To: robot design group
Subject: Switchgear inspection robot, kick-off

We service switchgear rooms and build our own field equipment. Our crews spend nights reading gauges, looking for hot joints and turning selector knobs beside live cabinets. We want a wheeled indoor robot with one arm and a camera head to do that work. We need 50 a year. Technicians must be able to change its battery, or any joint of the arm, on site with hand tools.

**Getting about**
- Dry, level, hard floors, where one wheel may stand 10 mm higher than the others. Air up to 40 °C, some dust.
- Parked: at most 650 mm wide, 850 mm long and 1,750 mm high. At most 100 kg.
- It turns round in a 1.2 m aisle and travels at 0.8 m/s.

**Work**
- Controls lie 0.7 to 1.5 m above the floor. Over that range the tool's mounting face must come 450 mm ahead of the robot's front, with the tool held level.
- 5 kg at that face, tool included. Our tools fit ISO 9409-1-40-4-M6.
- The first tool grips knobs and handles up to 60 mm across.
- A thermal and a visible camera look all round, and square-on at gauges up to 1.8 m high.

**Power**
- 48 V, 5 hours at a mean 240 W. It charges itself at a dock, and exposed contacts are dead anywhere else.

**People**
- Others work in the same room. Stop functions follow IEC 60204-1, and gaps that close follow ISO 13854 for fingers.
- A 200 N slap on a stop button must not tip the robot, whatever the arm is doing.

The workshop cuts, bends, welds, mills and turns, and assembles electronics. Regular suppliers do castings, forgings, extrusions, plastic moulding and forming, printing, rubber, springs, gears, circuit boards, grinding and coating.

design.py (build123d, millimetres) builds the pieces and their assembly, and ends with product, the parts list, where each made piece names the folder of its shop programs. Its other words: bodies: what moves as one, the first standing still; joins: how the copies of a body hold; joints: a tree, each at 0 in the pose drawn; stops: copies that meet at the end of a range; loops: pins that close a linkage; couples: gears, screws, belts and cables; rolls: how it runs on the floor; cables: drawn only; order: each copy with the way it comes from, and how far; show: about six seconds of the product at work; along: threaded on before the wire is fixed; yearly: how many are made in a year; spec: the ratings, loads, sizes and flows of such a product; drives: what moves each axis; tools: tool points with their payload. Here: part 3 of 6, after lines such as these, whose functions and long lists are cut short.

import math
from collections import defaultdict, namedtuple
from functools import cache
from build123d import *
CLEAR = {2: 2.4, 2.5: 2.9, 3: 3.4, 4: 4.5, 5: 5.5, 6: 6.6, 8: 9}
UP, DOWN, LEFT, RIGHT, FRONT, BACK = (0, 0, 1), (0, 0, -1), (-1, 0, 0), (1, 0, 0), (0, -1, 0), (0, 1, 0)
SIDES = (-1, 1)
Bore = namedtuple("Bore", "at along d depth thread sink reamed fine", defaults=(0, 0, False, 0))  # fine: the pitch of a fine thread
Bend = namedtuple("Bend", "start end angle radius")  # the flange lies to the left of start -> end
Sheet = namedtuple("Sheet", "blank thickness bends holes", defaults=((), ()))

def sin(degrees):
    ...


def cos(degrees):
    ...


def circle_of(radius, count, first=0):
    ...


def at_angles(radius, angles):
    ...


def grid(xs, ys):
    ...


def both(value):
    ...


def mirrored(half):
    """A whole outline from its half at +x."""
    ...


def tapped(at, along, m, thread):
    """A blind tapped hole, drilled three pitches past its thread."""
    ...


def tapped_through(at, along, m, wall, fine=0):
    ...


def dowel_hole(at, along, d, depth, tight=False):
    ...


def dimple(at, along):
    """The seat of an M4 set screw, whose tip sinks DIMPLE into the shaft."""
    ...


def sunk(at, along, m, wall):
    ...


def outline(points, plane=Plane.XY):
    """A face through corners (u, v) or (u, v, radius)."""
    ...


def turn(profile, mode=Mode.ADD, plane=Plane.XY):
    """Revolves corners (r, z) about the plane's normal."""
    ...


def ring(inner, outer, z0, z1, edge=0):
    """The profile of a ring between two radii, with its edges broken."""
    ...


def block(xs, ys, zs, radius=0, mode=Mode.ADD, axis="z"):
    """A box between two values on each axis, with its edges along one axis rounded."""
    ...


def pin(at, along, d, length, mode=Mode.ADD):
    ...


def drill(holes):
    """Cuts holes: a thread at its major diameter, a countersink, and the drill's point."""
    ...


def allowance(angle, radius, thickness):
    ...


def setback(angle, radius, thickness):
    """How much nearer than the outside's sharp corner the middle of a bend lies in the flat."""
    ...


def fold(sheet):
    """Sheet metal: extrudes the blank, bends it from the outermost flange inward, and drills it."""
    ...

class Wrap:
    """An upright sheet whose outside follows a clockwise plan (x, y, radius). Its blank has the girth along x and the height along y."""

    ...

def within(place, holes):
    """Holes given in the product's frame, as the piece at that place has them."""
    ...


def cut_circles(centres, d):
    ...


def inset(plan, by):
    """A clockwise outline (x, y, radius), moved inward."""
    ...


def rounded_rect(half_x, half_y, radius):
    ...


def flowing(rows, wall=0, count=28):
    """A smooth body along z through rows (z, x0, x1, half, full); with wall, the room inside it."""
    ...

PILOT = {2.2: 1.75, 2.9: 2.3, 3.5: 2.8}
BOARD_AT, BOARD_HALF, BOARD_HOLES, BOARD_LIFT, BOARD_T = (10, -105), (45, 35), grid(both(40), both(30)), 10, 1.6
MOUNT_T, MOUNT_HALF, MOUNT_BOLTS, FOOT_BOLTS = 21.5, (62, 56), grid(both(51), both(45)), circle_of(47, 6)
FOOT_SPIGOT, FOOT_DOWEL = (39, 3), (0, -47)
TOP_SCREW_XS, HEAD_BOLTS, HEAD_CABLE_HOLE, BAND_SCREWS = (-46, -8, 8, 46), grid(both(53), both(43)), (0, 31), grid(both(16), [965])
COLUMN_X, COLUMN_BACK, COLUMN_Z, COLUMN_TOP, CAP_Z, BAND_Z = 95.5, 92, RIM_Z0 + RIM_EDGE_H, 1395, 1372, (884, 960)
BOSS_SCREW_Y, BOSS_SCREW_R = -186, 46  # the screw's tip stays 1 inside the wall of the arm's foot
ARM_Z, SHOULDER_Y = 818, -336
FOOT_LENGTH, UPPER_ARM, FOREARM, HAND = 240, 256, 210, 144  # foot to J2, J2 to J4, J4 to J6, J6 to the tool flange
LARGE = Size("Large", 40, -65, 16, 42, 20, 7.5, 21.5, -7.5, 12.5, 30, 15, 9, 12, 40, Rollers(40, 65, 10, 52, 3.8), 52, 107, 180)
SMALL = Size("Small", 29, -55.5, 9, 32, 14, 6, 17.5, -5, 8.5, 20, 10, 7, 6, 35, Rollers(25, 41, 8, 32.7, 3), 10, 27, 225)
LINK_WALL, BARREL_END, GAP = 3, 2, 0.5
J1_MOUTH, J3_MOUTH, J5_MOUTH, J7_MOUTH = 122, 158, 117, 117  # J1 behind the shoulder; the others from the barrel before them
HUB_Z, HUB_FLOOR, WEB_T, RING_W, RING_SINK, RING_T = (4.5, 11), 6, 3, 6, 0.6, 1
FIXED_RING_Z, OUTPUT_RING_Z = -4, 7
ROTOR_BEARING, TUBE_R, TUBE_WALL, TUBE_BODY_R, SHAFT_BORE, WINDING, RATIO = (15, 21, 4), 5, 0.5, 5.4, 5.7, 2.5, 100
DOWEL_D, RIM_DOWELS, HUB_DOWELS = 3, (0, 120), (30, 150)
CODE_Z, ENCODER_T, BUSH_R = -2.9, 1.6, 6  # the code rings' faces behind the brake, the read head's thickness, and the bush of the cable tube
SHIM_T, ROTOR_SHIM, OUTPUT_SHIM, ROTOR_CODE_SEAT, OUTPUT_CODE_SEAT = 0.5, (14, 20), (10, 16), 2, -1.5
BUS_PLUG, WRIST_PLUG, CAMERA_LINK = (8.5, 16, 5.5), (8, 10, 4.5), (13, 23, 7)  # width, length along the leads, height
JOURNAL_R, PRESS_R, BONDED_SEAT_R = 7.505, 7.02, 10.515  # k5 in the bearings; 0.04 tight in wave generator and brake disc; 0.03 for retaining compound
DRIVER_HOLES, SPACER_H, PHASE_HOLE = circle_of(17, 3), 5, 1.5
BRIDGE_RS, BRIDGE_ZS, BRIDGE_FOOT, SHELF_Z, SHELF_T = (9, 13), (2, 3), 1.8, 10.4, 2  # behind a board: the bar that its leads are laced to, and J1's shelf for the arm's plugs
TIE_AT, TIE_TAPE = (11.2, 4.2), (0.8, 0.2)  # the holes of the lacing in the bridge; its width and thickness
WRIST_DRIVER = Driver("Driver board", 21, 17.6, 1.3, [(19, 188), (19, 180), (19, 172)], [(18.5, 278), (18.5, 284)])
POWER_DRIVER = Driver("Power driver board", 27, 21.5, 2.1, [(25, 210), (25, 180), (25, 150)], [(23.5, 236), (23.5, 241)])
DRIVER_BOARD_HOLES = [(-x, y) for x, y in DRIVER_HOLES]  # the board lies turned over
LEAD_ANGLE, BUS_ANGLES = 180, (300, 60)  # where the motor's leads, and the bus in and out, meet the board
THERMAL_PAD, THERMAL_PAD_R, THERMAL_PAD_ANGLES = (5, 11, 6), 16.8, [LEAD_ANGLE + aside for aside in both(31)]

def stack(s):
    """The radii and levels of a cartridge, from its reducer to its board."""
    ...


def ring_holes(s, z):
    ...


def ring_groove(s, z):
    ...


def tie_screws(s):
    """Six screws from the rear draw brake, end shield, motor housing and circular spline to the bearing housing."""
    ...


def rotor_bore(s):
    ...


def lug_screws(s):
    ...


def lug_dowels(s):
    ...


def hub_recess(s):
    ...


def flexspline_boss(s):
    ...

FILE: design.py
def flexspline_holes(s):
    return [Bore((x, y, s.boss), DOWN, stack(s).hub_m, 6.6, 6.55) for x, y in circle_of(s.hub_bolts, 6)]


def make_flexspline(s):
    """The cup of the full-length series, 21.5, 20 or 17.5 long; the wave generator sits on the rotor's shaft, without the coupling hub that makes a catalogue set longer."""
    k, boss, z = stack(s), flexspline_boss(s), s.boss
    with BuildPart() as cup:
        turn([(SHAFT_BORE, z), (boss, z), (boss, z - 3), (k.teeth, z - 3, 1), (k.teeth, k.spline), (k.teeth - 0.6, k.spline), (k.teeth - 0.6, z - 3.6, 0.4), (boss, z - 3.6), (boss, z - 6.5), (SHAFT_BORE, z - 6.5)])
        drill(flexspline_holes(s) + [dowel_hole((x, y, z), DOWN, DOWEL_D, 6.5) for x, y in at_angles(s.hub_bolts, HUB_DOWELS)])
    return cup.part


def make_wave_generator(s):
    k = stack(s)
    with BuildPart() as generator:
        turn(ring(7, k.teeth - 0.65, k.spline, k.spline + s.spline - 0.5, 0.3))
    return generator.part


def make_stator(s):
    k, bore = stack(s), 0.7 * s.stator
    low = k.iron - s.stack
    with BuildPart() as stator:
        turn([(bore, k.iron), (bore + 0.3, k.iron + WINDING, 1), (s.stator - 1.6, k.iron + WINDING, 1), (s.stator - 1.6, k.iron), (s.stator, k.iron), (s.stator, low), (s.stator - 1.6, low), (s.stator - 1.6, low - WINDING, 1), (bore + 0.3, low - WINDING, 1), (bore, low)])
    return stator.part


def make_rotor(s):
    k = stack(s)
    with BuildPart() as rotor:
        turn(ring(rotor_bore(s), 0.7 * s.stator - 0.5, k.iron - s.stack, k.iron))
    return rotor.part


def brake_holes(s):
    return [tapped((x, y, stack(s).tail), UP, 2, 4)._replace(depth=4.2) for x, y in DRIVER_HOLES]


def make_brake(s):
    k = stack(s)
    with BuildPart() as brake:
        turn([(s.stator - 4.5, k.brake), (k.bore - 1.3, k.brake), (k.bore - 1.3, k.brake - 1.5), (s.stator - 0.2, k.brake - 1.5), (s.stator - 0.2, k.tail), (11, k.tail), (11, k.brake - 2.5), (s.stator - 4.5, k.brake - 2.5)])
        drill(brake_holes(s) + [Bore((x, y, k.brake), DOWN, CLEAR[2.5] - 0.2, 1.5) for x, y in tie_screws(s)])
        pin((*circle_of(s.stator - 1.5, 1, LEAD_ANGLE)[0], k.brake), DOWN, 5.6, s.brake, Mode.SUBTRACT)  # notch for the motor's leads
    return brake.part


def make_brake_disc(s):
    k = stack(s)
    end = k.tail + ROTOR_CODE_SEAT + SHIM_T
    with BuildPart() as disc:
        turn([(7, k.brake), (9, k.brake), (9, k.brake - 0.4), (s.stator - 5, k.brake - 0.4), (s.stator - 5, k.brake - 2.3), (9, k.brake - 2.3), (9, end), (7, end)])
    return disc.part


def make_shim(bore, outside, thickness=SHIM_T):
    with BuildPart() as shim:
        turn(ring(bore / 2 + 0.05, outside / 2, 0, thickness))
    return shim.part


def make_rotor_code_ring():
    with BuildPart() as code:
        turn([(PRESS_R + 0.02, ROTOR_CODE_SEAT), (10.6, ROTOR_CODE_SEAT), (10.6, -0.6), (13, -0.6), (13, CODE_Z), (9.8, CODE_Z), (9.8, -0.2), (PRESS_R + 0.02, -0.2)])
    return code.part


def make_output_code_ring():
    with BuildPart() as code:
        turn(ring(TUBE_R + 0.02, 9.3, CODE_Z, OUTPUT_CODE_SEAT))
    return code.part


ENCODER_R = 13.8


def make_encoder_head():
    """Soldered on the driver board, 0.5 from both code rings; its coils read each ring all round."""
    with BuildPart() as head:
        turn(ring(BUSH_R + 0.03, ENCODER_R, 0, ENCODER_T))
    return head.part


def make_board_spacer():
    with BuildPart() as spacer:
        turn(ring(1.1, 2, 0, SPACER_H))
    return spacer.part


def make_thermal_pad():
    """Drawn squeezed, as it sits between board and brake; its bulge is left off"""
    width, length, _ = THERMAL_PAD
    with BuildPart() as pad:
        block(both(width / 2), both(length / 2), (0, SPACER_H))
    return pad.part

def make_lead_bridge():
    """On the back of a board, which lies on z = 0, under two of its screws. The leads that cross the joint are laced to it, so no pull or twist reaches their solder."""
    (inner, outer), (low, high), half = BRIDGE_RS, BRIDGE_ZS, DRIVER_HOLES[1][1]
    feet = at_angles(DRIVER_HOLES[0][0], both(60))
    with BuildPart() as bridge:
        extrude(outline([(inner, -half), (outer, 2.5 - half, 2), (outer, half - 2.5, 2), (inner, half)], Plane.XY.offset(-high)), high - low)
        for side in SIDES:
            block((inner + 1, outer - 1), (side * (TIE_AT[1] + 1.5), side * (half - 3.5)), (-high - 1.4, -high))  # ribs, between which the leads lie
        for x, y in feet:
            pin((x, y, 0), DOWN, 5.8, high)
            pin((x, y, -BRIDGE_FOOT), DOWN, 4.1, high, Mode.SUBTRACT)
        drill([Bore((x, y, 0), DOWN, CLEAR[2], high) for x, y in feet] + [Bore((TIE_AT[0], y, -low), DOWN, 1.2, high - low) for y in both(TIE_AT[1])])
    return bridge.part


def make_lead_tie(core):
    """Lacing tape round the bridge's bar and the cores on it; its knot is left off"""
    (x, y), (width, thick), (low, high) = TIE_AT, TIE_TAPE, BRIDGE_ZS
    inside = [(thick / 2 - y, -high - core, 0.8), (thick / 2 - y, -low, 0.1), (y - thick / 2, -low, 0.1), (y - thick / 2, -high - core, 0.8)]
    with BuildPart() as tie:
        extrude(outline(inset(inside, -thick), Plane.YZ.offset(x)), width / 2, both=True)
        extrude(outline(inside, Plane.YZ.offset(x)), width, both=True, mode=Mode.SUBTRACT)
    return tie.part


def make_plug_shelf():
    """Behind J1's board, on its three screws; two of its legs stand on the lead bridge."""
    with BuildPart() as shelf:
        with BuildSketch(Plane.XY.offset(-SHELF_Z)):
            with Locations(*DRIVER_HOLES):
                Circle(3.5)
            with Locations((1, 0)):
                RectangleRounded(26, 24, 2)
            make_hull()
        extrude(amount=SHELF_T)
        for (x, y), foot in zip(DRIVER_HOLES, (BRIDGE_ZS[1], BRIDGE_ZS[1], 0)):
            pin((x, y, -SHELF_Z), UP, 5.6, SHELF_Z - foot)
        drill([Bore((x, y, 0), DOWN, CLEAR[2], SHELF_Z) for x, y in DRIVER_HOLES])
    return shelf.part


def driver_of(s):
    return WRIST_DRIVER if s is SMALL else POWER_DRIVER


def on_board(radius, angles):
    """The board lies turned over in its joint, so the joint's angles count backward on it."""
    return [(-x, y) for x, y in at_angles(radius, angles)]


def bus_poles(driver, angle):
    return on_board(driver.bus, (angle - 6, angle + 6))


def make_driver_board(driver):
    with BuildPart() as board:
        turn(ring(BUSH_R + 0.03, driver.r, 0, BOARD_T))
        drill([Bore((x, y, 0), UP, 2.2, BOARD_T) for x, y in DRIVER_BOARD_HOLES])
        drill([Bore((x, y, 0), UP, driver.bus_hole, BOARD_T) for angle in BUS_ANGLES for x, y in bus_poles(driver, angle)])
        if driver is POWER_DRIVER:
            drill([Bore((*on_board(r, [angle])[0], 0), UP, PHASE_HOLE, BOARD_T) for r, angle in driver.phases])
    return board.part


def barrel_mouth(s):
    return Location(Plane((s.mouth, 0, 0), BACK, RIGHT))


def moved(place, holes):
    return within(place.inverse(), holes)


def seat_profile(s, stock):
    """The bore that takes a cartridge, with its shoulder."""
    bore, depth = stack(s).bore, stack(s).seat
    seat = [(bore - 1, stock + 1)] if stock else [(bore + 0.4, 1), (bore + 0.4, 0), (bore, -0.4), (bore, -depth), (bore - 1, -depth)]
    return [(0, stock + 1), *seat, (bore - 1, -depth - 4), (0, -depth - 4)]


def socket_profile(s, stock, passage, end):
    """The bore that goes over a joint's hub, and the passage behind it."""
    bore, top = stack(s).bore, HUB_Z[1]
    socket = [(bore - 1, -2), (bore - 1, top - stock, 0.8)] if stock else [(bore + 0.4, -2), (bore + 0.4, GAP), (bore, GAP + 0.4), (bore, top)]
    return [(0, -2), *socket, (passage, top - stock), (passage, end), (0, end)]


def barrel_link_holes(link):
    return moved(barrel_mouth(link.barrel), ring_holes(link.barrel, FIXED_RING_Z)) + moved(Pos(Z=link.rows[0][0] - GAP), ring_holes(link.roll, OUTPUT_RING_Z))


def barrel_room(link):
    """The hollow of a barrel link behind its two seats."""
    s, start, rows = link.barrel, link.rows[0][0] - GAP, link.rows
    bore, deep = stack(s).bore, s.mouth - stack(s).seat - 3
    with BuildPart() as room:
        add(flowing([(start + HUB_Z[1] + 2, *rows[0][1:]), *rows[1:-1], (rows[-1][0], rows[-1][1] + 2, *rows[-1][2:])], LINK_WALL))
        turn(ring(0, s.r, deep, s.mouth + 20), Mode.SUBTRACT, Plane.YZ)
        turn([(0, s.back + BARREL_END), (bore, s.back + BARREL_END, 0.3 * s.r - BARREL_END), (bore, deep + 0.5), (0, deep + 0.5)], plane=Plane.YZ)
    return room.part


def barrel_outside(link, stock=0):
    s, start = link.barrel, link.rows[0][0] - GAP
    with BuildPart() as outside:
        turn([(0, s.back), (s.r, s.back, 0.3 * s.r), (s.r, s.mouth + stock), (0, s.mouth + stock)], plane=Plane.YZ)
        add(flowing(link.rows))
        if stock:
            turn(ring(0, link.roll.r - 0.2, start + GAP - stock, start + GAP))
        turn(ring_groove(s, FIXED_RING_Z), Mode.SUBTRACT, Plane(barrel_mouth(s)))
        turn(ring_groove(link.roll, start + OUTPUT_RING_Z), Mode.SUBTRACT)
    return outside.part


def make_barrel_link(link, stock=0):
    """From a roll joint's hub to the barrel of the next joint; with stock, as it is cast."""
    s, start = link.barrel, link.rows[0][0] - GAP
    with BuildPart() as part:
        add(barrel_outside(link, stock))
        add(barrel_room(link), mode=Mode.SUBTRACT)
        turn(seat_profile(s, stock), Mode.SUBTRACT, Plane(barrel_mouth(s)))
        turn(socket_profile(link.roll, stock, stack(link.roll).bore - 3, HUB_Z[1] + 3), Mode.SUBTRACT, Plane.XY.offset(start))
        if not stock:
            drill(barrel_link_holes(link))
    return part.part


CAP_LEAD_IN = (1.2, 20, 0.3)  # length, angle and edge radius of the mouth that a cap's O-ring enters, to ISO 3601-2


def cap_seat(s):
    return stack(s).bore - 3.5


def cap_seat_profile(s, stock=0):
    """The bore that takes a lug's cap, with its lead-in; z = 0 is the lug's outer face."""
    seat, floor, (length, angle, edge) = cap_seat(s), s.mouth + HUB_Z[1] + WEB_T - s.lug, CAP_LEAD_IN
    if stock:
        return ring(0, seat - 0.6, floor + stock, 1)
    mouth = seat + length * sin(angle) / cos(angle)
    return [(0, floor), (seat, floor), (seat, -length, edge), (mouth, 0, edge), (seat + 1, 0), (seat + 1, 1), (0, 1)]


def lug_link_holes(link):
    s = link.barrel
    lug = [Bore((x, y, HUB_Z[1] + WEB_T), DOWN, CLEAR[3], WEB_T + 0.5) for x, y in lug_screws(s)] + [dowel_hole((x, y, HUB_Z[1] + WEB_T), DOWN, DOWEL_D, WEB_T + 1) for x, y in lug_dowels(s)]
    return moved(barrel_mouth(s), lug) + moved(Pos(Z=link.rows[-1][0]), ring_holes(link.roll, FIXED_RING_Z))


def lug_room(link):
    """The hollow of a lug link from under its cap to the seat at its far end. The leads leave the lug by a slot over its socket, 4 wide at the least."""
    s, rows, web = link.barrel, link.rows, HUB_Z[1] + WEB_T
    with BuildPart() as room:
        add(flowing([(rows[0][0] + 8, *rows[0][1:3], rows[0][3] - 12, rows[0][4]), *rows[1:-1], (rows[-1][0] - stack(link.roll).seat - 3, *rows[-1][1:])], LINK_WALL))
        turn([(0, -5), (s.r, -5), (s.r, web - 0.3), (cap_seat(s) + 0.9, web - 0.3), (cap_seat(s) - 0.9, web + 1.2), (0, web + 1.2)], Mode.SUBTRACT, Plane(barrel_mouth(s)))
    return room.part


def lug_outside(link, stock=0):
    s, end = link.barrel, link.rows[-1][0]
    with BuildPart() as outside:
        turn([(0, s.mouth + GAP), (s.r, s.mouth + GAP), (s.r, s.lug, 4.5), (0, s.lug)], plane=Plane.YZ)
        add(flowing(link.rows))
        if stock:
            turn(ring(0, link.roll.r - 0.2, end, end + stock))
        turn(ring_groove(link.roll, end + FIXED_RING_Z), Mode.SUBTRACT)
    return outside.part


def make_lug_link(link, stock=0):
    """From a lug on a barrel's hub to the tube of the next roll joint; with stock, as it is cast."""
    s, mouth, web = link.barrel, Plane(barrel_mouth(link.barrel)), HUB_Z[1] + WEB_T
    with BuildPart() as part:
        add(lug_outside(link, stock))
        add(lug_room(link), mode=Mode.SUBTRACT)
        turn(socket_profile(s, stock, hub_recess(s), web + 2), Mode.SUBTRACT, mouth)
        turn(cap_seat_profile(s, stock), Mode.SUBTRACT, mouth.offset(s.lug - s.mouth))
        turn(seat_profile(link.roll, stock), Mode.SUBTRACT, Plane.XY.offset(link.rows[-1][0]))
        if not stock:
            drill(lug_link_holes(link))
    return part.part


CAP_GROOVE, CAP_CORD = (-2.9, -1.4), 1  # the O-ring is squeezed by a fifth


def lug_cap_profile(s):
    seat, (low, high) = cap_seat(s), CAP_GROOVE
    r, root = seat - 0.08, seat - 0.8 * CAP_CORD
    return [(0, 0.5), (r - 2.4, 0.5), (r - 2.4, -4), (r - 0.4, -4), (r, -3.6), (r, low), (root, low), (root, high), (r, high), (r, 0), (r + 1.9, 0), (r + 1.9, 0.8), (r - 1.9, 2.5), (0, 2.5)]


def make_cap_seal(s):
    with BuildPart() as seal:
        Torus(cap_seat(s) - 0.3 * CAP_CORD, CAP_CORD / 2)
    return seal.part


def make_lug_cap(s):
    with BuildPart() as cap:
        turn(lug_cap_profile(s))
    return cap.part


FOOT_END, FOOT_FLANGE = J1_MOUTH - FOOT_LENGTH, (53.5, 10)


def arm_foot_profile():
    s, (r, thick), bore, depth = LARGE, FOOT_FLANGE, stack(LARGE).bore, stack(LARGE).seat
    groove = [(s.r, FIXED_RING_Z - RING_W / 2), (s.r - RING_SINK, FIXED_RING_Z - RING_W / 2), (s.r - RING_SINK, FIXED_RING_Z + RING_W / 2), (s.r, FIXED_RING_Z + RING_W / 2)]
    outside = [(r - 0.5, FOOT_END), (r, FOOT_END + 0.5), (r, FOOT_END + thick - 0.5), (r - 0.5, FOOT_END + thick), (s.r, FOOT_END + thick), *groove, (s.r, 0)]
    spigot, end = FOOT_SPIGOT[0], FOOT_END - FOOT_SPIGOT[1]
    return outside + [(bore + 0.4, 0), (bore, -0.4), (bore, -depth), (bore - 1, -depth), (bore - 1, end), (spigot - 0.5, end), (spigot, end + 0.5), (spigot, FOOT_END)]


def arm_foot_holes():
    holes = [Bore((x, y, FOOT_END), UP, CLEAR[6], FOOT_FLANGE[1] + 0.5) for x, y in FOOT_BOLTS] + [dowel_hole((*FOOT_DOWEL, FOOT_END), UP, 5, FOOT_FLANGE[1] + 1)] + ring_holes(LARGE, FIXED_RING_Z)
    return holes + [tapped_through((0, -LARGE.r, SHOULDER_Y + J1_MOUTH - BOSS_SCREW_Y), BACK, 3, 4)]


def make_arm_foot():
    with BuildPart() as foot:
        turn(arm_foot_profile())
        drill(arm_foot_holes())
    return foot.part


# ---------------------------------------------------------------- tool: flange, depth camera and gripper; z = 0 is the flange's face
FLANGE_Z, TOOL_SCREWS, TOOL_PILOT, TOOL_DOWEL = J7_MOUTH - HAND, circle_of(20, 4, 45), 12.5, (0, 20)  # ISO 9409-1-40-4-M6: pilot 25 H7, dowel 6 H7
TOOL_R = 24.99  # its outside, 50 h8, stands free ahead of the camera clamp
CLAMP_Z, CLAMP_R, CAMERA, CAMERA_Y = (-16, -7), 33, (90, 25, 25), 66
ADAPTER_R, ADAPTER_H, ADAPTER_TOP, FLUTE_D, GRIPPER_SCREWS = 25, 53, 61, 12, grid(both(4), both(7))
GRIP_HALF, LINK_T, LINK_W, PIVOT_D = 14, 4, 6.2, 2.5
INNER_PIVOT, OUTER_PIVOT, LINK_REACH, CRANK, CRANK_DROP, SWING = (32, 139), (42, 136), (-24, 37), 22, 32, 48
CRANK_PIN = (INNER_PIVOT[0] - CRANK * cos(CRANK_DROP), INNER_PIVOT[1] - CRANK * sin(CRANK_DROP))
GRIP_TRAVEL = round(CRANK * (sin(CRANK_DROP) + sin(SWING - CRANK_DROP)), 1)
GRIP_PLAN = mirrored([(22.5, ADAPTER_H), (22.5, 112, 22), (47.5, 128, 7), (47, 141, 5), (29, 146, 10), (22, 153, 8)])
GRIP_SCREWS, ACTUATOR, ACTUATOR_Z, GRIP_LEAD_Z = grid(both(16), (68, 104)), (16, 12, 52), 62, 88


LEAD_CLIP_Z, LEAD_CLIP_T, LEAD_CLIP_SCREW, LEAD_EYE, BUSH_D = 62, 2.5, 5, (23, 14), 9  # LEAD_EYE: out from the gripper, and above the screws


def tool_flange_profile():
    s, bore, z = SMALL, stack(SMALL).bore, FLANGE_Z
    groove = [(s.r, z + OUTPUT_RING_Z - RING_W / 2), (s.r - RING_SINK, z + OUTPUT_RING_Z - RING_W / 2), (s.r - RING_SINK, z + OUTPUT_RING_Z + RING_W / 2), (s.r, z + OUTPUT_RING_Z + RING_W / 2)]
    inside = [(TOOL_PILOT + 0.505, 0), (TOOL_PILOT + 0.005, -0.5), (TOOL_PILOT + 0.005, z + HUB_Z[1]), (bore, z + HUB_Z[1]), (bore, z + GAP + 0.4), (bore + 0.4, z + GAP)]
    front = [(s.r, CLAMP_Z[1] - 0.5), (s.r - 0.5, CLAMP_Z[1]), (TOOL_R, CLAMP_Z[1]), (TOOL_R, -0.5), (TOOL_R - 0.5, 0)]
    return [(s.r, z + GAP), *groove, *front, *inside]


def clamp_screws(r):
    """One at the front and one at the right."""
    return [((0, -r, sum(CLAMP_Z) / 2), BACK), ((r, 0, sum(CLAMP_Z) / 2), LEFT)]


def tool_flange_holes():
    clamp = [tapped(at, way, 4, 8) for at, way in clamp_screws(SMALL.r)]
    return moved(Pos(Z=FLANGE_Z), ring_holes(SMALL, OUTPUT_RING_Z)) + [tapped((x, y, 0), DOWN, 6, 10.5) for x, y in TOOL_SCREWS] + [dowel_hole((*TOOL_DOWEL, 0), DOWN, 6, 7), *clamp]


def make_tool_flange():
    with BuildPart() as flange:
        turn(tool_flange_profile())
        drill(tool_flange_holes())
    return flange.part


def camera_clamp_face():
    with BuildSketch() as plan:
        Circle(CLAMP_R)
        add(outline(mirrored([(12, 20), (12, CAMERA_Y - 12), (30, CAMERA_Y - 12, 5), (30, CAMERA_Y + 12, 5)])))
        fillet([v for v in plan.vertices() if abs(abs(v.X) - 12) < 0.1], 6)
    return plan.face()


def camera_clamp_holes():
    return [Bore((x, CAMERA_Y, CLAMP_Z[1]), DOWN, CLEAR[3], 15) for x in both(22.5)] + [Bore(at, way, CLEAR[4], 5) for at, way in clamp_screws(CLAMP_R)]


def make_camera_clamp():
    with BuildPart() as clamp:
        extrude(Pos(Z=CLAMP_Z[0]) * camera_clamp_face(), CLAMP_Z[1] - CLAMP_Z[0], UP)
        Hole(SMALL.r + 0.02)
        drill(camera_clamp_holes())
    return clamp.part


def depth_camera_holes():
    return [tapped((x, 0, 0), UP, 3, 4) for x in both(22.5)]  # the camera's two M3, 45 apart


def make_depth_camera():
    with BuildPart() as camera:
        block(both(CAMERA[0] / 2), both(CAMERA[1] / 2), (0, CAMERA[2]), 11)
        fillet(camera.edges().group_by(Axis.Z)[0], 3)
        for x, d in ((-32, 8), (-17, 7), (3, 10), (30, 7)):
            pin((x, 0, CAMERA[2]), DOWN, d, 1, Mode.SUBTRACT)
        drill(depth_camera_holes())
    return camera.part


def tool_adapter_profile():
    pilot, bore = TOOL_PILOT - 0.01, TOOL_PILOT - 1.1
    return [(bore, -3), (pilot - 0.4, -3), (pilot, -2.6), (pilot, 0), (ADAPTER_R, 0), (ADAPTER_R, ADAPTER_TOP - 1), (ADAPTER_R - 1, ADAPTER_TOP), (0, ADAPTER_TOP), (0, ADAPTER_H - 5), (bore, ADAPTER_H - 5)]


FLUTE_Z, GRIP_EXIT_Z, GLAND_H = 11, 19, 7  # the camera's lead is plugged in at the left, the gripper's leaves through a gland at the front
LINK_SLOT = (CAMERA_LINK[2] + 0.2, CAMERA_LINK[0] + 4, 2.5)  # width, height and corner radius of the camera link's slot
ADAPTER_SLOT = GRIP_HALF + 0.05  # two lugs take the gripper between them


def tool_adapter_holes():
    holes = [Bore((x, y, 0), UP, CLEAR[6], FLUTE_Z + 0.5) for x, y in TOOL_SCREWS] + [dowel_hole((*TOOL_DOWEL, 0), UP, 6, 9, True)]
    return holes + [Bore((x, y, ADAPTER_H), DOWN, CLEAR[3], 5.5) for x, y in GRIPPER_SCREWS] + [Bore((0, -ADAPTER_R, GRIP_EXIT_Z), BACK, 8, 15, 7)]


def link_slot():
    width, height, radius = LINK_SLOT
    return outline(rounded_rect(width / 2, height / 2, radius), Plane((-ADAPTER_R, 0, GRIP_EXIT_Z), BACK, RIGHT))


def make_tool_adapter():
    with BuildPart() as adapter:
        turn(tool_adapter_profile())
        for x, y in TOOL_SCREWS:
            extrude(outline([(math.hypot(x, y) - FLUTE_D / 2, v, FLUTE_D / 2 - 0.01) for v in both(FLUTE_D / 2)] + [(30, v) for v in both(FLUTE_D / 2)[::-1]], Plane((0, 0, FLUTE_Z), (x, y, 0), UP)), ADAPTER_H, mode=Mode.SUBTRACT)
        block(both(ADAPTER_R + 1), both(ADAPTER_SLOT), (ADAPTER_H, ADAPTER_TOP), mode=Mode.SUBTRACT)
        extrude(link_slot(), ADAPTER_R - 5, mode=Mode.SUBTRACT)
        drill(tool_adapter_holes())
    return adapter.part


def make_gland():
    with BuildPart() as gland:
        extrude(outline(circle_of(11 / 2 / cos(30), 6)), 3)
        turn([(0, -5), (4, -5), (4, 3), (5, 3), (5, GLAND_H, 2), (0, GLAND_H)])
        Hole(2)
    return gland.part


# A half of the gripper's body lies with x across, y along the tool, and its parting face on z = 0.
def gripper_pockets(front):
    """Outline and depth of the room for the links, the crosshead, the actuator and its lead."""
    links = mirrored([(56, 127, 6), (56, 162, 6)])
    actuator = mirrored([(ACTUATOR[0] / 2 + 0.05, ACTUATOR_Z - 0.05, 2.1), (ACTUATOR[0] / 2 + 0.05, ACTUATOR_Z + ACTUATOR[2] + 0.05, 2.1)])
    lead = [(x if front else -x, GRIP_LEAD_Z + y, 2.1) for x, y in ((0, -2.5), (28, -2.5), (28, 2.5), (0, 2.5))]
    return [(links, LINK_T / 2 + 0.1), (mirrored([(19.5, 118, 3), (19.5, 150.5, 3)]), 6.5), (actuator, ACTUATOR[1] / 2 + 0.05), (lead, 2.5), (mirrored([(4, 108, 2.1), (4, 124, 2.1)]), 4)]


def gripper_half_holes(front):
    pivots = [Bore((s * x, y, GRIP_HALF), DOWN, PIVOT_D - 0.02, GRIP_HALF - 1, reamed=True) for s in SIDES for x, y in (INNER_PIVOT, OUTER_PIVOT)]
    screws = [tapped((x, y, 0), UP, 3, 8) if front else sunk((x, y, GRIP_HALF), DOWN, 3, GRIP_HALF) for x, y in GRIP_SCREWS]
    side = 1 if front else -1
    screws += [tapped((side * GRIP_PLAN[0][0], LEAD_CLIP_Z, LEAD_CLIP_SCREW), (-side, 0, 0), 3, 6.5)]
    return pivots + screws + [tapped((x, ADAPTER_H, y), BACK, 3, 6.5) for x, y in GRIPPER_SCREWS if y > 0]


def make_gripper_half(front):
    with BuildPart() as half:
        extrude(outline(GRIP_PLAN), GRIP_HALF)
        for plan, depth in gripper_pockets(front):
            extrude(outline(plan), depth, mode=Mode.SUBTRACT)
        drill(gripper_half_holes(front))
    return half.part


def gripper_link(inner):
    """About its pivot, as it stands on the right of the shut gripper."""
    ends = [LINK_REACH] + [(CRANK_PIN[0] - INNER_PIVOT[0], CRANK_PIN[1] - INNER_PIVOT[1])] * inner
    with BuildSketch() as blank:
        for end in ends:
            with Locations((end[0] / 2, end[1] / 2)):
                SlotCenterToCenter(math.hypot(*end), LINK_W, math.degrees(math.atan2(end[1], end[0])))
        if inner:
            fillet(min(blank.vertices(), key=lambda v: v.X + 100 * (math.hypot(v.X, v.Y) > 8)), 2)
    running = [Bore((x, y, LINK_T), DOWN, PIVOT_D + 0.04, LINK_T + 1, reamed=True) for x, y in ((0, 0), LINK_REACH)]
    return Sheet(blank.face(), LINK_T, (), running + [Bore((x, y, LINK_T), DOWN, PIVOT_D - 0.02, LINK_T + 1, reamed=True) for x, y in ends[1:]])


def make_gripper_link(inner):
    with BuildPart() as link:
        fold(gripper_link(inner))
    return link.part


FINGER_PINS = [(x + LINK_REACH[0], z + LINK_REACH[1]) for x, z in (INNER_PIVOT, OUTER_PIVOT)]
FINGER_HALF, PAD_T, PAD_ZS = 7, 1.5, (183, 202)


def make_finger():
    (x0, z0), (x1, z1) = FINGER_PINS
    with BuildPart() as finger:
        extrude(outline([(0.1, z0 - 4.5, 2), (x1 + 5, z1 - 6, 4), (x1 + 4, z1 + 6, 4), (8, z0 + 8, 3), (8, PAD_ZS[1], 3), (0.1 + PAD_T, PAD_ZS[1]), (0.1 + PAD_T, PAD_ZS[0]), (0.1, PAD_ZS[0])], Plane.XZ), FINGER_HALF, both=True)
        extrude(outline([(0, z0 - 10), (30, z1 - 12), (30, z1 + 3.8), (x1, z1 + 3.8), (x0, z0 + 3.8), (0, z0 + 3.8)], Plane.XZ), LINK_T / 2 + 0.25, both=True, mode=Mode.SUBTRACT)
        drill([Bore((x, -FINGER_HALF, z), BACK, PIVOT_D + 0.1, 2 * FINGER_HALF) for x, z in FINGER_PINS])  # its pins are bonded in
    return finger.part


def finger_pad():
    return Sheet(outline(mirrored([(FINGER_HALF, PAD_ZS[0]), (FINGER_HALF, PAD_ZS[1])])), PAD_T)


def make_finger_pad():
    with BuildPart() as pad:
        fold(finger_pad())
    return pad.part


def make_crosshead():
    # Drives both inner links by their crank pins
    x, z = CRANK_PIN
    with BuildPart() as head:
        block(both(x + 4), both(6), (z - 4.5, z + 4.5), 2, axis="y")
        for side in SIDES:
            block((side * 6, side * 20), both(LINK_T / 2 + 0.25), (z - 5, z + 5), mode=Mode.SUBTRACT)
            block((side * (INNER_PIVOT[0] - CRANK - 1.6), side * (x + 1.6)), both(7), (z - 1.4, z + 1.4), 1.35, Mode.SUBTRACT, "y")
        drill([Bore((0, 0, z - 4.5), UP, 3.5, 10)])  # the rod's M4 end forms its thread
    return head.part


def make_actuator():
    with BuildPart() as case:
        block(both(ACTUATOR[0] / 2), both(ACTUATOR[1] / 2), (ACTUATOR_Z, ACTUATOR_Z + ACTUATOR[2]), 2.2, axis="y")
        pin((0, 0, ACTUATOR_Z + ACTUATOR[2]), DOWN, 4.06, 32, Mode.SUBTRACT)
    return case.part


def make_actuator_rod():
    with BuildPart() as rod:
        turn(ring(0, 2, ACTUATOR_Z + ACTUATOR[2] - 32, CRANK_PIN[1] + 4, 0.3))
    return rod.part


def lead_clip():
    """A rigid angle whose eye guides the gripper's lead."""
    back = setback(90, LEAD_CLIP_T, LEAD_CLIP_T)
    line, eye = LEAD_EYE[1] - back, sum(LEAD_EYE) - 2 * back
    with BuildSketch() as blank:
        add(outline([(-9.5, -5, 2), (9.5, -5, 2), (9.5, eye + 8, 8), (-9.5, eye + 8, 8)]))
        cut_circles([(0, eye)], BUSH_D)
        cut_circles(grid(both(LEAD_CLIP_SCREW), [0]), CLEAR[3])
    return Sheet(blank.face(), LEAD_CLIP_T, [Bend((-9.5, line), (9.5, line), 90, LEAD_CLIP_T)])


def make_lead_clip():
    with BuildPart() as clip:
        fold(lead_clip())
    return clip.part


# ---------------------------------------------------------------- head
HEAD_FOOT, NECK, NECK_TOP, HEAD_FOOT_T = (62, 52, 10), (40, 40, 39), 1450, 8  # tall and round, so that the pods pass foot and neck with 25 mm for a finger
BODY, BODY_WALL, BODY_R, BODY_Z, BODY_YS = (120, 100), 4, 8, 1470, (-56, 65)
TILT_Z, PAN_WHEEL_Z, WORM_RATIO, WHEEL_PITCH_R, WORM_PITCH_R, TILT_WHEEL_X = 1524, 1498, 50, 20, 6, -32
PAN_BEARING, TILT_BEARING = (20, 32, 7), (17, 26, 5)
POST_SCREWS, PAN_SCREWS, PAN_Z = circle_of(19, 3, 30), grid(both(28), both(13)), NECK_TOP + 2
BRACKET_Y, BRACKET_T, STEPPER, STEPPER_SCREWS = 27, 6, (35, 28), grid(both(13), both(13))  # NEMA 14: pilot 22, holes 26 apart
STEPPER_PILOT, STEPPER_FLAT, STEPPER_SHAFT, PAN_SET_SCREW, TILT_SET_SCREW = 22, 2, 20, -10, 9
WORM_BEARING, BRACKET_XS, BRACKET_FLOOR, BRACKET_H, BRACKET_PILOT, POST_YS, POST_HALF = (8, 14, 4), (-51, 46), 7, 57, 38.03, (-23, -16), 9.5
WHEEL_HUBS, PAN_RANGE, TILT_RANGE, PAN_SET_ANGLE = {"pan": 15, "tilt": 14}, 180, 90, 290
HOME_SENSORS = {"pan": (0, PAN_WHEEL_Z + PAN_SET_SCREW), "tilt": (TILT_WHEEL_X + TILT_SET_SCREW, TILT_Z)}  # M5 x 0.5; each reads a step in its wheel's hub
HEAD_BOARD_HALF, HEAD_BOARD_Y, HEAD_BOARD_Z, HEAD_BOARD_HOLES, HEAD_LID_SCREW_Z = (48, 19), 22, -4, grid(both(43), both(14)), -20  # in a lid's frame
WORMS = {"pan": (WHEEL_PITCH_R + WORM_PITCH_R, PAN_WHEEL_Z), "tilt": (TILT_WHEEL_X, TILT_Z - WHEEL_PITCH_R - WORM_PITCH_R)}
POD, POD_WALL, POD_R, POD_X, POD_YS, LID_SPIGOT = 92, 3, 12, 112, (-76, 64), 9
POD_SCREWS, SHIELD_YS, SHIELD_T, SHIELD_SCREW_YS = circle_of(19, 3, 90), (-90, 68), 1.2, (-51, 29)
BEZEL_T, LENS_Y, CAMERA_SCREWS = 4, -10, grid(both(26), [-10])
# Openings in the two bezels: place, diameter
BEZEL_OPENINGS = {"thermal": [((0, LENS_Y), 38), ((0, 31), 9)], "visible": [((0, LENS_Y), 38), ((-17, 29), 14), ((17, 29), 14), ((-33, -27), 7), ((29, -26), 10)]}
WIPER_AT, TERMINAL_DEPTH = BEZEL_OPENINGS["visible"][-1][0], 45


def head_foot_holes():
    top = NECK_TOP - COLUMN_TOP
    return [Bore((x, y, 0), UP, CLEAR[5], HEAD_FOOT_T + 0.5) for x, y in HEAD_BOLTS] + [Bore((x, y, top), DOWN, CLEAR[4], 8) for x, y in POST_SCREWS]


HEAD_FOOT_ROOM = (inset(rounded_rect(*NECK), 4), NECK_TOP - COLUMN_TOP - 7)


def make_head_foot():
    with BuildPart() as foot:
        extrude(outline(rounded_rect(*HEAD_FOOT)), HEAD_FOOT_T)
        extrude(outline(rounded_rect(*NECK)), NECK_TOP - COLUMN_TOP)
        extrude(outline(HEAD_FOOT_ROOM[0]), HEAD_FOOT_ROOM[1], mode=Mode.SUBTRACT)
        pin((0, 0, NECK_TOP - COLUMN_TOP), DOWN, 20.06, 8, Mode.SUBTRACT)
        drill(head_foot_holes())
    return foot.part


POST_FLANGE = 7


def pan_post_profile():
    top, r = PAN_WHEEL_Z + 4 - NECK_TOP, PAN_BEARING[0] / 2 + 0.005  # k5
    return [(6.5, -4), (r - 0.4, -4), (r, -3.6), (r, 0), (24, 0), (24, POST_FLANGE), (r + 1.5, POST_FLANGE), (r + 1.5, POST_FLANGE + 1), (r, POST_FLANGE + 1), (r, top - 0.5), (r - 0.5, top), (6.5, top)]


def pan_post_holes():
    return [tapped_through((x, y, 0), UP, 4, POST_FLANGE) for x, y in POST_SCREWS] + [dimple(*pan_set_screw(PAN_BEARING[0] / 2, PAN_WHEEL_Z + PAN_SET_SCREW - NECK_TOP))]


def make_pan_post():
    with BuildPart() as post:
        turn(pan_post_profile())
        drill(pan_post_holes())
    return post.part


def pan_housing_profile():
    """From its underside; its top carries the head's body, and its spigot centres the motor bracket."""
    top, seat, r = BODY_Z - PAN_Z, NECK_TOP + POST_FLANGE + 1 - PAN_Z, PAN_BEARING[1] / 2 + 0.015
    lip = seat + 2 * PAN_BEARING[2]
    return [(36, 0), (46, 0), (54, 9), (54, top), (19, top), (19, lip + 4.6), (18.6, lip + 5), (r + 0.5, lip + 5), (r + 0.5, lip + 2), (r - 1.5, lip + 2), (r - 1.5, lip), (r, lip), (r, seat + 0.4), (r + 0.4, seat), (36, seat)]


def pan_housing_holes():
    return [Bore((x, y, BODY_Z - PAN_Z), DOWN, CLEAR[4], 13) for x, y in PAN_SCREWS]


def make_pan_housing():
    with BuildPart() as housing:
        turn(pan_housing_profile())
        drill(pan_housing_holes())
    return housing.part


def lid_screws(width, height, y):
    """Two screws from below into the spigot of a tube's lid."""
    return [((x, y, -height / 2), UP) for x in both(width / 2 - 20)]


def side_screws(y):
    """Two screws from the sides into the spigot of the body's lid; they are free when the pods look up."""
    return [((side * BODY[0] / 2, y, HEAD_LID_SCREW_Z), (-side, 0, 0)) for side in SIDES]


def head_body_holes():
    low = -BODY[1] / 2
    holes = [Bore((x, y, low), UP, CLEAR[4], 5) for x, y in PAN_SCREWS]
    return holes + [Bore(at, way, CLEAR[3], BODY_WALL + 1) for y in (BODY_YS[0] + LID_SPIGOT / 2, BODY_YS[1] - LID_SPIGOT / 2) for at, way in side_screws(y)]


TILT_SEAT = TILT_BEARING[1] + 0.03  # for retaining compound
TILT_LIFT = TILT_Z - BODY_Z - BODY[1] / 2  # bored with the inner floor as datum, on which the motor bracket stands


def make_head_body():
    with BuildPart() as body:
        with BuildSketch(Plane.XZ.offset(-BODY_YS[1])):
            RectangleRounded(*BODY, BODY_R)
            RectangleRounded(BODY[0] - 2 * BODY_WALL, BODY[1] - 2 * BODY_WALL, BODY_R - BODY_WALL, mode=Mode.SUBTRACT)
        extrude(amount=BODY_YS[1] - BODY_YS[0])
        pin((-BODY[0] / 2, 0, TILT_LIFT), RIGHT, TILT_SEAT, BODY[0], Mode.SUBTRACT)
        pin((0, 0, 0), DOWN, 38.1, BODY[1], Mode.SUBTRACT)
        drill(head_body_holes())
    return body.part


def lid_plan(width, height, radius, wall):
    return inset(rounded_rect(width / 2, height / 2, radius), wall)


def make_tube_lid(width, height, radius, wall, crown, screws, bosses=()):
    """Closes the head's body or a pod; the tube's end lies on z = 0."""
    with BuildPart() as lid:
        extrude(outline(lid_plan(width, height, radius, 0)), crown)
        fillet(lid.edges().group_by(Axis.Z)[-1], crown - 1)
        extrude(outline(lid_plan(width, height, radius, wall + 0.35)), -LID_SPIGOT)
        extrude(outline(rounded_rect(width / 2 - wall - 2.7, height / 2 - wall - 2.7, 5), Plane.XY.offset(-LID_SPIGOT)), LID_SPIGOT + crown - 3, mode=Mode.SUBTRACT)
        for (x, _, y), (u, _, v) in screws:
            extrude(outline([(wall + a, b) for a, b in ((1, -5), (8, -5), (8, 5), (1, 5))], Plane((x, y, -LID_SPIGOT), (u, v, 0), UP)), LID_SPIGOT + crown - 2)
            drill([Bore((x + u * (wall + 0.2), y + v * (wall + 0.2), -LID_SPIGOT / 2), (u, v, 0), PILOT[2.9], 8)])
        for x, y in bosses:
            pin((x, y, HEAD_BOARD_Z), UP, 7, crown - 2 - HEAD_BOARD_Z)
            drill([Bore((x, y, HEAD_BOARD_Z), UP, PILOT[2.9], 8.6)])
    return lid.part


HEAD_BOARD_SPOTS = [(x, HEAD_BOARD_Y + y) for x, y in HEAD_BOARD_HOLES]


def make_head_board(parts=0):
    """With the height of its parts, the bought Ethernet switch."""
    with BuildPart() as board:
        extrude(outline(rounded_rect(*HEAD_BOARD_HALF, 3)), BOARD_T)
        if parts:
            block(both(36), both(14), (BOARD_T, BOARD_T + parts), 1)
        drill([Bore((x, y, BOARD_T), DOWN, 3.2, BOARD_T) for x, y in HEAD_BOARD_HOLES])
    return board.part


def make_pod_terminal():
    with BuildPart() as terminal:
        block(both(14), (0, 7), both(5), 1)
    return terminal.part


AT_BRACKET = Pos(Z=BODY_Z + BODY_WALL)


def over_floor(z):
    return z - BODY_Z - BODY_WALL


def motor_bracket_holes():
    holes = [tapped_through((x, y, 0), UP, 4, BRACKET_FLOOR) for x, y in PAN_SCREWS]
    holes += [Bore((x + u, BRACKET_Y, over_floor(z + v)), FRONT, CLEAR[3], BRACKET_T + 1) for x, z in WORMS.values() for u, v in STEPPER_SCREWS if u * v > 0]
    holes += [Bore((x, POST_YS[0], over_floor(z)), BACK, 11.5, 4) for x, z in WORMS.values()]
    return holes + [tapped_through((x, BRACKET_Y, over_floor(z)), FRONT, 5, BRACKET_T, fine=0.5) for x, z in HOME_SENSORS.values()]


def make_motor_bracket():
    """One milled block holds both worms between bearings, which take their 130 N of thrust. Its pilot on the pan housing sets the centre distance."""
    with BuildPart() as bracket:
        block(BRACKET_XS, (POST_YS[0], BRACKET_Y), (0, BRACKET_FLOOR))
        block(BRACKET_XS, (BRACKET_Y - BRACKET_T, BRACKET_Y), (0, BRACKET_H))
        for x, z in WORMS.values():
            block((x - POST_HALF, x + POST_HALF), POST_YS, (0, over_floor(z) + POST_HALF))
            pin((x, BRACKET_Y, over_floor(z)), FRONT, WORM_BEARING[1] + 0.02, BRACKET_Y - POST_YS[1] + WORM_BEARING[2], Mode.SUBTRACT)
            pin((x, BRACKET_Y, over_floor(z)), FRONT, STEPPER_PILOT + 0.04, 2, Mode.SUBTRACT)
        pin((0, 0, 0), UP, BRACKET_PILOT, BRACKET_FLOOR, Mode.SUBTRACT)
        drill(motor_bracket_holes())
    return bracket.part


def make_post_sleeve():
    # Keeps the twisting cable off the post's edges
    low = NECK_TOP - 9 - PAN_WHEEL_Z - 4
    with BuildPart() as sleeve:
        turn([(5.2, low), (6.45, low), (6.45, 0), (8, 0), (8, 1), (5.2, 1, 0.8)])
    return sleeve.part


def stepper_holes():
    return [tapped((x, y, 0), DOWN, 3, 4.5) for x, y in STEPPER_SCREWS]


def make_stepper():
    with BuildPart() as case:
        Box(STEPPER[0], STEPPER[0], STEPPER[1], align=(Align.CENTER, Align.CENTER, Align.MAX))
        chamfer(case.edges().filter_by(Axis.Z), 3)
        pin((0, 0, 0), UP, STEPPER_PILOT, 2)
        turn([(0, -26), (2.53, -26), (2.53, -21.05), (9.1, -21.05), (9.1, -5.95), (2.53, -5.95), (2.53, 1.4), (5.6, 1.4), (5.6, 2), (0, 2)], Mode.SUBTRACT)
        drill(stepper_holes())
    return case.part


def make_stepper_rotor():
    with BuildPart() as rotor:
        turn([(0, -25.5), (2.5, -25.5), (2.5, -21), (9, -21), (9, -6), (2.5, -6), (2.5, STEPPER_SHAFT), (0, STEPPER_SHAFT)])
        block(both(3), (STEPPER_FLAT, 3), (6, STEPPER_SHAFT), mode=Mode.SUBTRACT)
    return rotor.part

def make_worm():
    """Module 0.8, one start, drawn to its pitch circle; simplified. The motor's flatted shaft slides in its bore, and takes no thrust."""
    journal, r, front, rear = WORM_BEARING[0] / 2 + 0.004, WORM_PITCH_R - 0.05, -POST_YS[1], BRACKET_T - BRACKET_Y
    with BuildPart() as bore:
        pin((0, 0, -BRACKET_Y), UP, 5.03, STEPPER_SHAFT + 1)
        block(both(3), (STEPPER_FLAT + 0.02, 3), (7 - BRACKET_Y, 0), mode=Mode.SUBTRACT)
    with BuildPart() as worm:
        turn([(0, rear - 4), (journal - 0.3, rear - 4), (journal, rear - 3.7), (journal, rear), (4.9, rear), (4.9, -10), (r, -9), (r, 9), (4.9, 10), (4.9, front), (journal, front), (journal, front + 3.7), (journal - 0.3, front + 4), (0, front + 4)])
        add(bore.part, mode=Mode.SUBTRACT)
    return worm.part


def home_step(r, z, start, span):
    """Cuts a wheel's hub back from home to the end of the range or past it: the sensor finds home at its edge, and knows on which side of it the axis stands."""
    revolve(outline(ring(r - 1.6, r + 1, z - 3.5, z + 3.5), Plane.XZ).rotate(Axis.Z, start), Axis.Z, span, mode=Mode.SUBTRACT)


def pan_set_screw(r, z):
    """A place on its line, and the way inward."""
    x, y = circle_of(1, 1, PAN_SET_ANGLE)[0]
    return (r * x, r * y, z), (-x, -y, 0)


def pan_wheel_holes():
    return [tapped_through(*pan_set_screw(WHEEL_HUBS["pan"], PAN_SET_SCREW), 4, 5)]


def make_pan_wheel():
    r, foot = PAN_BEARING[0] / 2, NECK_TOP + POST_FLANGE + 1 + 2 * PAN_BEARING[2] - PAN_WHEEL_Z
    with BuildPart() as wheel:
        turn([(r + 0.03, foot), (r + 1.6, foot), (r + 1.6, foot + 3), (r + 5, foot + 6), (r + 5, -4), (WHEEL_PITCH_R - 0.05, -4), (WHEEL_PITCH_R - 0.05, 4), (r + 0.03, 4)])
        home_step(WHEEL_HUBS["pan"], PAN_SET_SCREW, 90, PAN_RANGE)  # within 5 degrees of the far edge, homing takes the side that the head board stored
        drill(pan_wheel_holes())
    return wheel.part


def tilt_wheel_holes():
    return [tapped_through((0, WHEEL_HUBS["tilt"], TILT_SET_SCREW), FRONT, 4, 5.5)]


def make_tilt_wheel():
    r = TILT_BEARING[0] / 2 + 0.01
    with BuildPart() as wheel:
        turn([(r, -4), (WHEEL_PITCH_R - 0.05, -4), (WHEEL_PITCH_R - 0.05, 4), (14, 4), (14, 14), (r, 14)])
        home_step(WHEEL_HUBS["tilt"], TILT_SET_SCREW, 270, TILT_RANGE + 60)
        drill(tilt_wheel_holes())
    return wheel.part


POD_INNER = POD_X - POD / 2
POD_SET_SCREW = POD_INNER + 9


def tilt_shaft_profile():
    r, end = TILT_BEARING[0] / 2, POD_INNER + 14
    return [(5.5, -end), (r - 0.4, -end), (r, 0.4 - end), (r, end - 0.4), (r - 0.4, end), (5.5, end)]


def tilt_shaft_holes():
    """The cameras' cables leave by the large hole; the dimples clock the wheel and both pods."""
    r = TILT_BEARING[0] / 2
    return [Bore((0, -r, 0), BACK, BUSH_D, 6), dimple((0, -r, TILT_WHEEL_X + TILT_SET_SCREW), BACK), *(dimple((0, r, z), FRONT) for z in both(POD_SET_SCREW))]


def make_cable_bush():
    r = BUSH_D / 2
    with BuildPart() as bush:
        turn([(r - 0.7, -4), (r, -4), (r, 0), (r + 1, 0), (r + 1, 1), (r - 0.7, 1, 0.6)])
    return bush.part


def make_tilt_shaft():
    with BuildPart() as shaft:
        turn(tilt_shaft_profile())
        drill(tilt_shaft_holes())
    return shaft.part


def pod_hub_profile():
    r, z = TILT_BEARING[0] / 2 + 0.01, BODY[0] / 2 + 0.5
    return [(r + 0.3, z), (r + 1.4, z), (r + 1.4, z + 1), (25, z + 1), (25, POD_INNER), (14, POD_INNER), (14, POD_INNER + 13.5), (13.5, POD_INNER + 14), (r, POD_INNER + 14), (r, z + 0.3)]


def pod_hub_holes():
    return [sunk((x, y, BODY[0] / 2 + 1.5), UP, 3, 4.5) for x, y in POD_SCREWS] + [tapped_through((0, 14, POD_SET_SCREW), FRONT, 4, 5.5)]


def make_pod_hub():
    with BuildPart() as hub:
        turn(pod_hub_profile())
        drill(pod_hub_holes())
    return hub.part


def at_pod_hub(side):
    """The hub's axis runs outward, and its set screw faces the rear."""
    return Location(Plane((0, 0, TILT_Z), (0, 0, -side), (side, 0, 0)))


def pod_tube_holes(side):
    hub = within(Pos(side * POD_X, 0, TILT_Z), moved(at_pod_hub(side), [tapped_through((x, y, POD_INNER), UP, 3, POD_WALL) for x, y in POD_SCREWS]))
    lids = [Bore(at, way, CLEAR[3], POD_WALL + 1) for y in (POD_YS[0] + LID_SPIGOT / 2, POD_YS[1] - LID_SPIGOT / 2) for at, way in lid_screws(POD, POD, y)]
    return hub + lids + [tapped_through((0, y, POD / 2), DOWN, 3, POD_WALL) for y in SHIELD_SCREW_YS]


def make_pod_tube(side):
    with BuildPart() as tube:
        with BuildSketch(Plane.XZ.offset(-POD_YS[1])):
            RectangleRounded(POD, POD, POD_R)
            RectangleRounded(POD - 2 * POD_WALL, POD - 2 * POD_WALL, POD_R - POD_WALL, mode=Mode.SUBTRACT)
        extrude(amount=POD_YS[1] - POD_YS[0])
        pin((0, 0, 0), (-side, 0, 0), 28.1, POD, Mode.SUBTRACT)
        drill(pod_tube_holes(side))
    return tube.part


def bezel_holes(kind):
    small = [Bore((x, y, BEZEL_T), DOWN, d, BEZEL_T + LID_SPIGOT + 1) for (x, y), d in BEZEL_OPENINGS[kind][1:]]
    from_below = [tapped((x, y + POD_WALL + 0.2, -LID_SPIGOT / 2), BACK, 3, 6) for (x, _, y), _ in lid_screws(POD, POD, 0)]
    return small + from_below + [tapped((x, y, -LID_SPIGOT), UP, 3, 7) for x, y in CAMERA_SCREWS]


def make_bezel(kind):
    (x, y), d = BEZEL_OPENINGS[kind][0]
    with BuildPart() as bezel:
        extrude(outline(lid_plan(POD, POD, POD_R, 1.5)), BEZEL_T)
        extrude(outline(lid_plan(POD, POD, POD_R, POD_WALL + 0.2)), -LID_SPIGOT)
        pin((x, y, BEZEL_T), DOWN, d, BEZEL_T + LID_SPIGOT, Mode.SUBTRACT)
        drill(bezel_holes(kind))
    return bezel.part


def make_camera(kind):
    """Its flange lies on z = 0, behind the bezel."""
    half, length = {"thermal": (19, 55), "visible": (21, 92)}[kind]
    with BuildPart() as camera:
        block(both(31), both(10), (-2, 0), 4)
        block(both(half), both(19), (-length, 0), 4)
        turn([(0, 0), (18.8, 0), (18.8, LID_SPIGOT + 2), (15, LID_SPIGOT + 2), (14.2, LID_SPIGOT - 1), (0, LID_SPIGOT - 1)])
        drill([Bore((x, y - LENS_Y, 0), DOWN, CLEAR[3], 2) for x, y in CAMERA_SCREWS])
    return camera.part


def make_lens():
    with BuildPart() as lens:
        turn([(0, 0), (14, 0), (14, 1.5), (6, 2.8, 30), (0, 2.8)])
    return lens.part


def make_lamp(d):
    with BuildPart() as lamp:
        turn([(0, -12), (d / 2 - 0.05, -12), (d / 2 - 0.05, 0, 1), (0, 0)])
    return lamp.part


def make_wiper_motor():
    with BuildPart() as motor:
        turn([(0, -42), (4.95, -42), (4.95, 0), (1.53, 0), (1.53, -7.95), (3.05, -7.95), (3.05, -14.05), (0, -14.05)])
    return motor.part


def make_wiper_shaft():
    with BuildPart() as shaft:
        turn([(0, -14), (3, -14), (3, -8), (1.5, -8), (1.5, 6), (0, 6)])
        block(both(2), (1, 2), (1, 7), mode=Mode.SUBTRACT)
    return shaft.part


WIPER_BLADE, BLADE_H, HOLDER, WIPE = (13, 61), 2.3, 3, 96
# The wiper's arm is a leaf spring. Bent 22 degrees further than it sits, it presses with 0.8 N (17 N a metre of blade, at 600 MPa), and its kink lies so that this force acts at the blade's middle
LEAF, LEAF_YS, LEAF_SCREW_Y, LEAF_ROOT, LEAF_KINKS, LEAF_SLOPE, LEAF_R, LEAF_FREE = (5, 0.2), (4, 43), 7.5, 12, (20, 33), 8, 1, 22
LEAF_Z = BLADE_H + HOLDER + (LEAF_KINKS[1] - LEAF_KINKS[0] - allowance(LEAF_SLOPE, LEAF_R, LEAF[1])) * sin(LEAF_SLOPE) + (2 * LEAF_R + LEAF[1]) * (1 - cos(LEAF_SLOPE))


def make_wiper():
    """The hub on the motor's shaft; the leaf lies in its groove."""
    with BuildPart() as bore:
        pin((0, 0, 1), UP, 3.2, 5.2)
        block(both(2), (1.1, 2), (0, 7), mode=Mode.SUBTRACT)  # bears on the shaft's flat
    with BuildPart() as wiper:
        turn(ring(0, 5.5, 1.5, 8, 1))
        block(both(4), (0, LEAF_ROOT), (1.5, 8), 1)
        block(both(LEAF[0] / 2 + 0.2), (LEAF_YS[0] - 0.3, LEAF_ROOT), (LEAF_Z, 8), mode=Mode.SUBTRACT)
        add(bore.part, mode=Mode.SUBTRACT)
        drill([Bore((0, LEAF_SCREW_Y, LEAF_Z), DOWN, PILOT[2.2], LEAF_Z)])
    return wiper.part


def wiper_spring():
    half = LEAF[0] / 2
    with BuildSketch() as blank:
        add(outline(mirrored([(half, y, 1) for y in LEAF_YS])))
        cut_circles([(0, LEAF_SCREW_Y)], CLEAR[2])
    return Sheet(blank.face(), LEAF[1], [Bend((-half - 1, y), (half + 1, y), angle, LEAF_R) for y, angle in zip(LEAF_KINKS, both(LEAF_SLOPE))][::-1])


def make_wiper_spring():
    with BuildPart() as leaf:
        fold(wiper_spring())
    return leaf.part


def make_blade_holder():
    with BuildPart() as holder:
        block(both(HOLDER / 2), WIPER_BLADE, both(HOLDER / 2))
    return holder.part


def make_wiper_blade():
    """Its lip is drawn 0.2 into the window, on which it presses."""
    with BuildPart() as blade:
        extrude(outline(mirrored([(0.3, -0.2), (HOLDER / 2, BLADE_H)]), Plane.XZ.offset(-WIPER_BLADE[1])), WIPER_BLADE[1] - WIPER_BLADE[0])
    return blade.part


def make_window():
    with BuildPart() as window:
        turn(ring(0, BEZEL_OPENINGS["visible"][0][1] / 2 - 0.05, 2, BEZEL_T))
    return window.part


def shield_wrap():
    """Seen from the front, with the pod's outer side at +x."""
    r = POD / 2 + SHIELD_T
    return Wrap([(8 - r + POD_R, r), (r, r, POD_R + SHIELD_T), (r, r - 30)], SHIELD_T, 0)


def sun_shield():
    wrap, half, middle = shield_wrap(), (SHIELD_YS[1] - SHIELD_YS[0]) / 2, sum(SHIELD_YS) / 2
    with BuildSketch() as blank:
        add(outline([(wrap.first - 14, -half, 5), (wrap.last, -half, 12), (wrap.last, half, 12), (wrap.first - 14, half, 5)]))
        cut_circles([(POD / 2 + SHIELD_T - POD_R - 8, y - middle) for y in SHIELD_SCREW_YS], CLEAR[3])
    return Sheet(blank.face(), SHIELD_T, wrap.bends(-half, half))


def make_sun_shield():
    with BuildPart() as shield:
        fold(sun_shield())
    return shield.part


# ---------------------------------------------------------------- where each copy goes, and in what order
PLACES, BODIES, JOINS, JOINTS, COUPLES, DRIVES, LOOPS = defaultdict(list), defaultdict(list), [], [], [], [], []
# Cap and countersunk screws are of class 10.9, and every screw in a metal thread has medium thread locker.
SCREW_NAMES = {"ISO4762": "Cap screw M", "ISO7380": "Button screw M", "ISO10642": "Countersunk screw M", "ISO4026": "Set screw M", "TAPPING": "Tapping screw "}
CAP, BUTTON, FLAT, SET, TAPPING = SCREW_NAMES
HERE = Location()


def facing(at, z, x=None):
    return Location(Plane(origin=at, x_dir=x, z_dir=z))


def point(frame, *at):
    return list((frame * Pos(*at)).position)


def heading(frame, way):
    return tuple((frame * Pos(*way)).position - frame.position)


class Bench:
    """A place where pieces are put together, in the frame of what is built there."""

    def __init__(self, name, body, frame=HERE):
        self.name, self.body, self.frame, self.steps = name, body, frame, []

    def lay(self, piece, place=HERE, body=None):
        PLACES[piece].append(self.frame * place)
        BODIES[body or self.body].append(f"{piece}-{len(PLACES[piece])}")
        return BODIES[body or self.body][-1]

    def step(self, copies, way, travel=None):
        words = {"path": [heading(self.frame, move) for move in way]} if isinstance(way, list) else {"in_place": way} if isinstance(way, str) else {"from": heading(self.frame, way), "travel": travel}
        self.steps.append({"put": list(copies), **(words if self.steps else {})})
        return copies

    def put(self, piece, place=HERE, way=UP, travel=250, body=None, **joins):
        """One copy, with the joins that hold it: glue=copy, press=copy, weld=[copies]."""
        copy = self.step([self.lay(piece, place, body)], way, travel)[0]
        JOINS.extend([copy, other, kind] for kind, others in joins.items() for other in ([others] if isinstance(others, str) else others))
        return copy

    def unit(self, parts, place=HERE, way=UP, travel=250):
        """The parts of a bought unit, each with its body."""
        return self.step([self.lay(piece, place, body) for piece, body in parts], way, travel)

    def bearing(self, name, place, way, seat, shaft_body, travel=100):
        """Its outer ring is bonded in its seat with retaining compound."""
        outer, inner = self.unit([(f"{name} outer ring", None), (f"{name} inner ring", shaft_body)], place, way, travel)
        JOINS.append([outer, seat, "glue"])
        return inner

    def screw(self, standard, m, length, seats, body=None, travel=6, aside=None):
        """Screws at seats (where the head bears, the way the shank points); they may come from aside."""
        batches = defaultdict(list)
        for at, along in seats:
            batches[tuple(-Vector(along))].append(self.lay(f"{SCREW_NAMES[standard]}{m}x{length}", facing(at, -Vector(along)), body))
        return [copy for way, copies in batches.items() for copy in self.step(copies, [tuple(Vector(way) * (length + travel)), aside] if aside else way, length + travel)]

    def nuts(self, piece, seats, **joins):
        """Nuts at seats (where they bear, the way they stand out)."""
        for at, out in seats:
            self.put(piece, facing(at, out), out, 15, **joins)

    def fit(self, other, way=UP, travel=250):
        self.steps.append({"group": other.name, "steps": other.steps})
        self.step([f"@{other.name}"], way, travel)


def seats(spots, z, way=DOWN):
    return [((x, y, z), way) for x, y in spots]


def upright_seats(spots, y, way):
    return [((x, y, z), way) for x, z in spots]


def joint(name, on, moves, frame, axis=UP, kind="hinge", **words):
    JOINTS.append({"name": name, "type": kind, "on": on, "moves": moves, "at": list(frame.position), "axis": heading(frame, axis), **words})


def drive(name, by, rated, peak, speed, brake=False):
    DRIVES.append({"joint": name, "by": list(by), "rated": rated, "peak": peak, "speed": speed, "brake": brake})


HANDS = {-1: "Left", 1: "Right"}
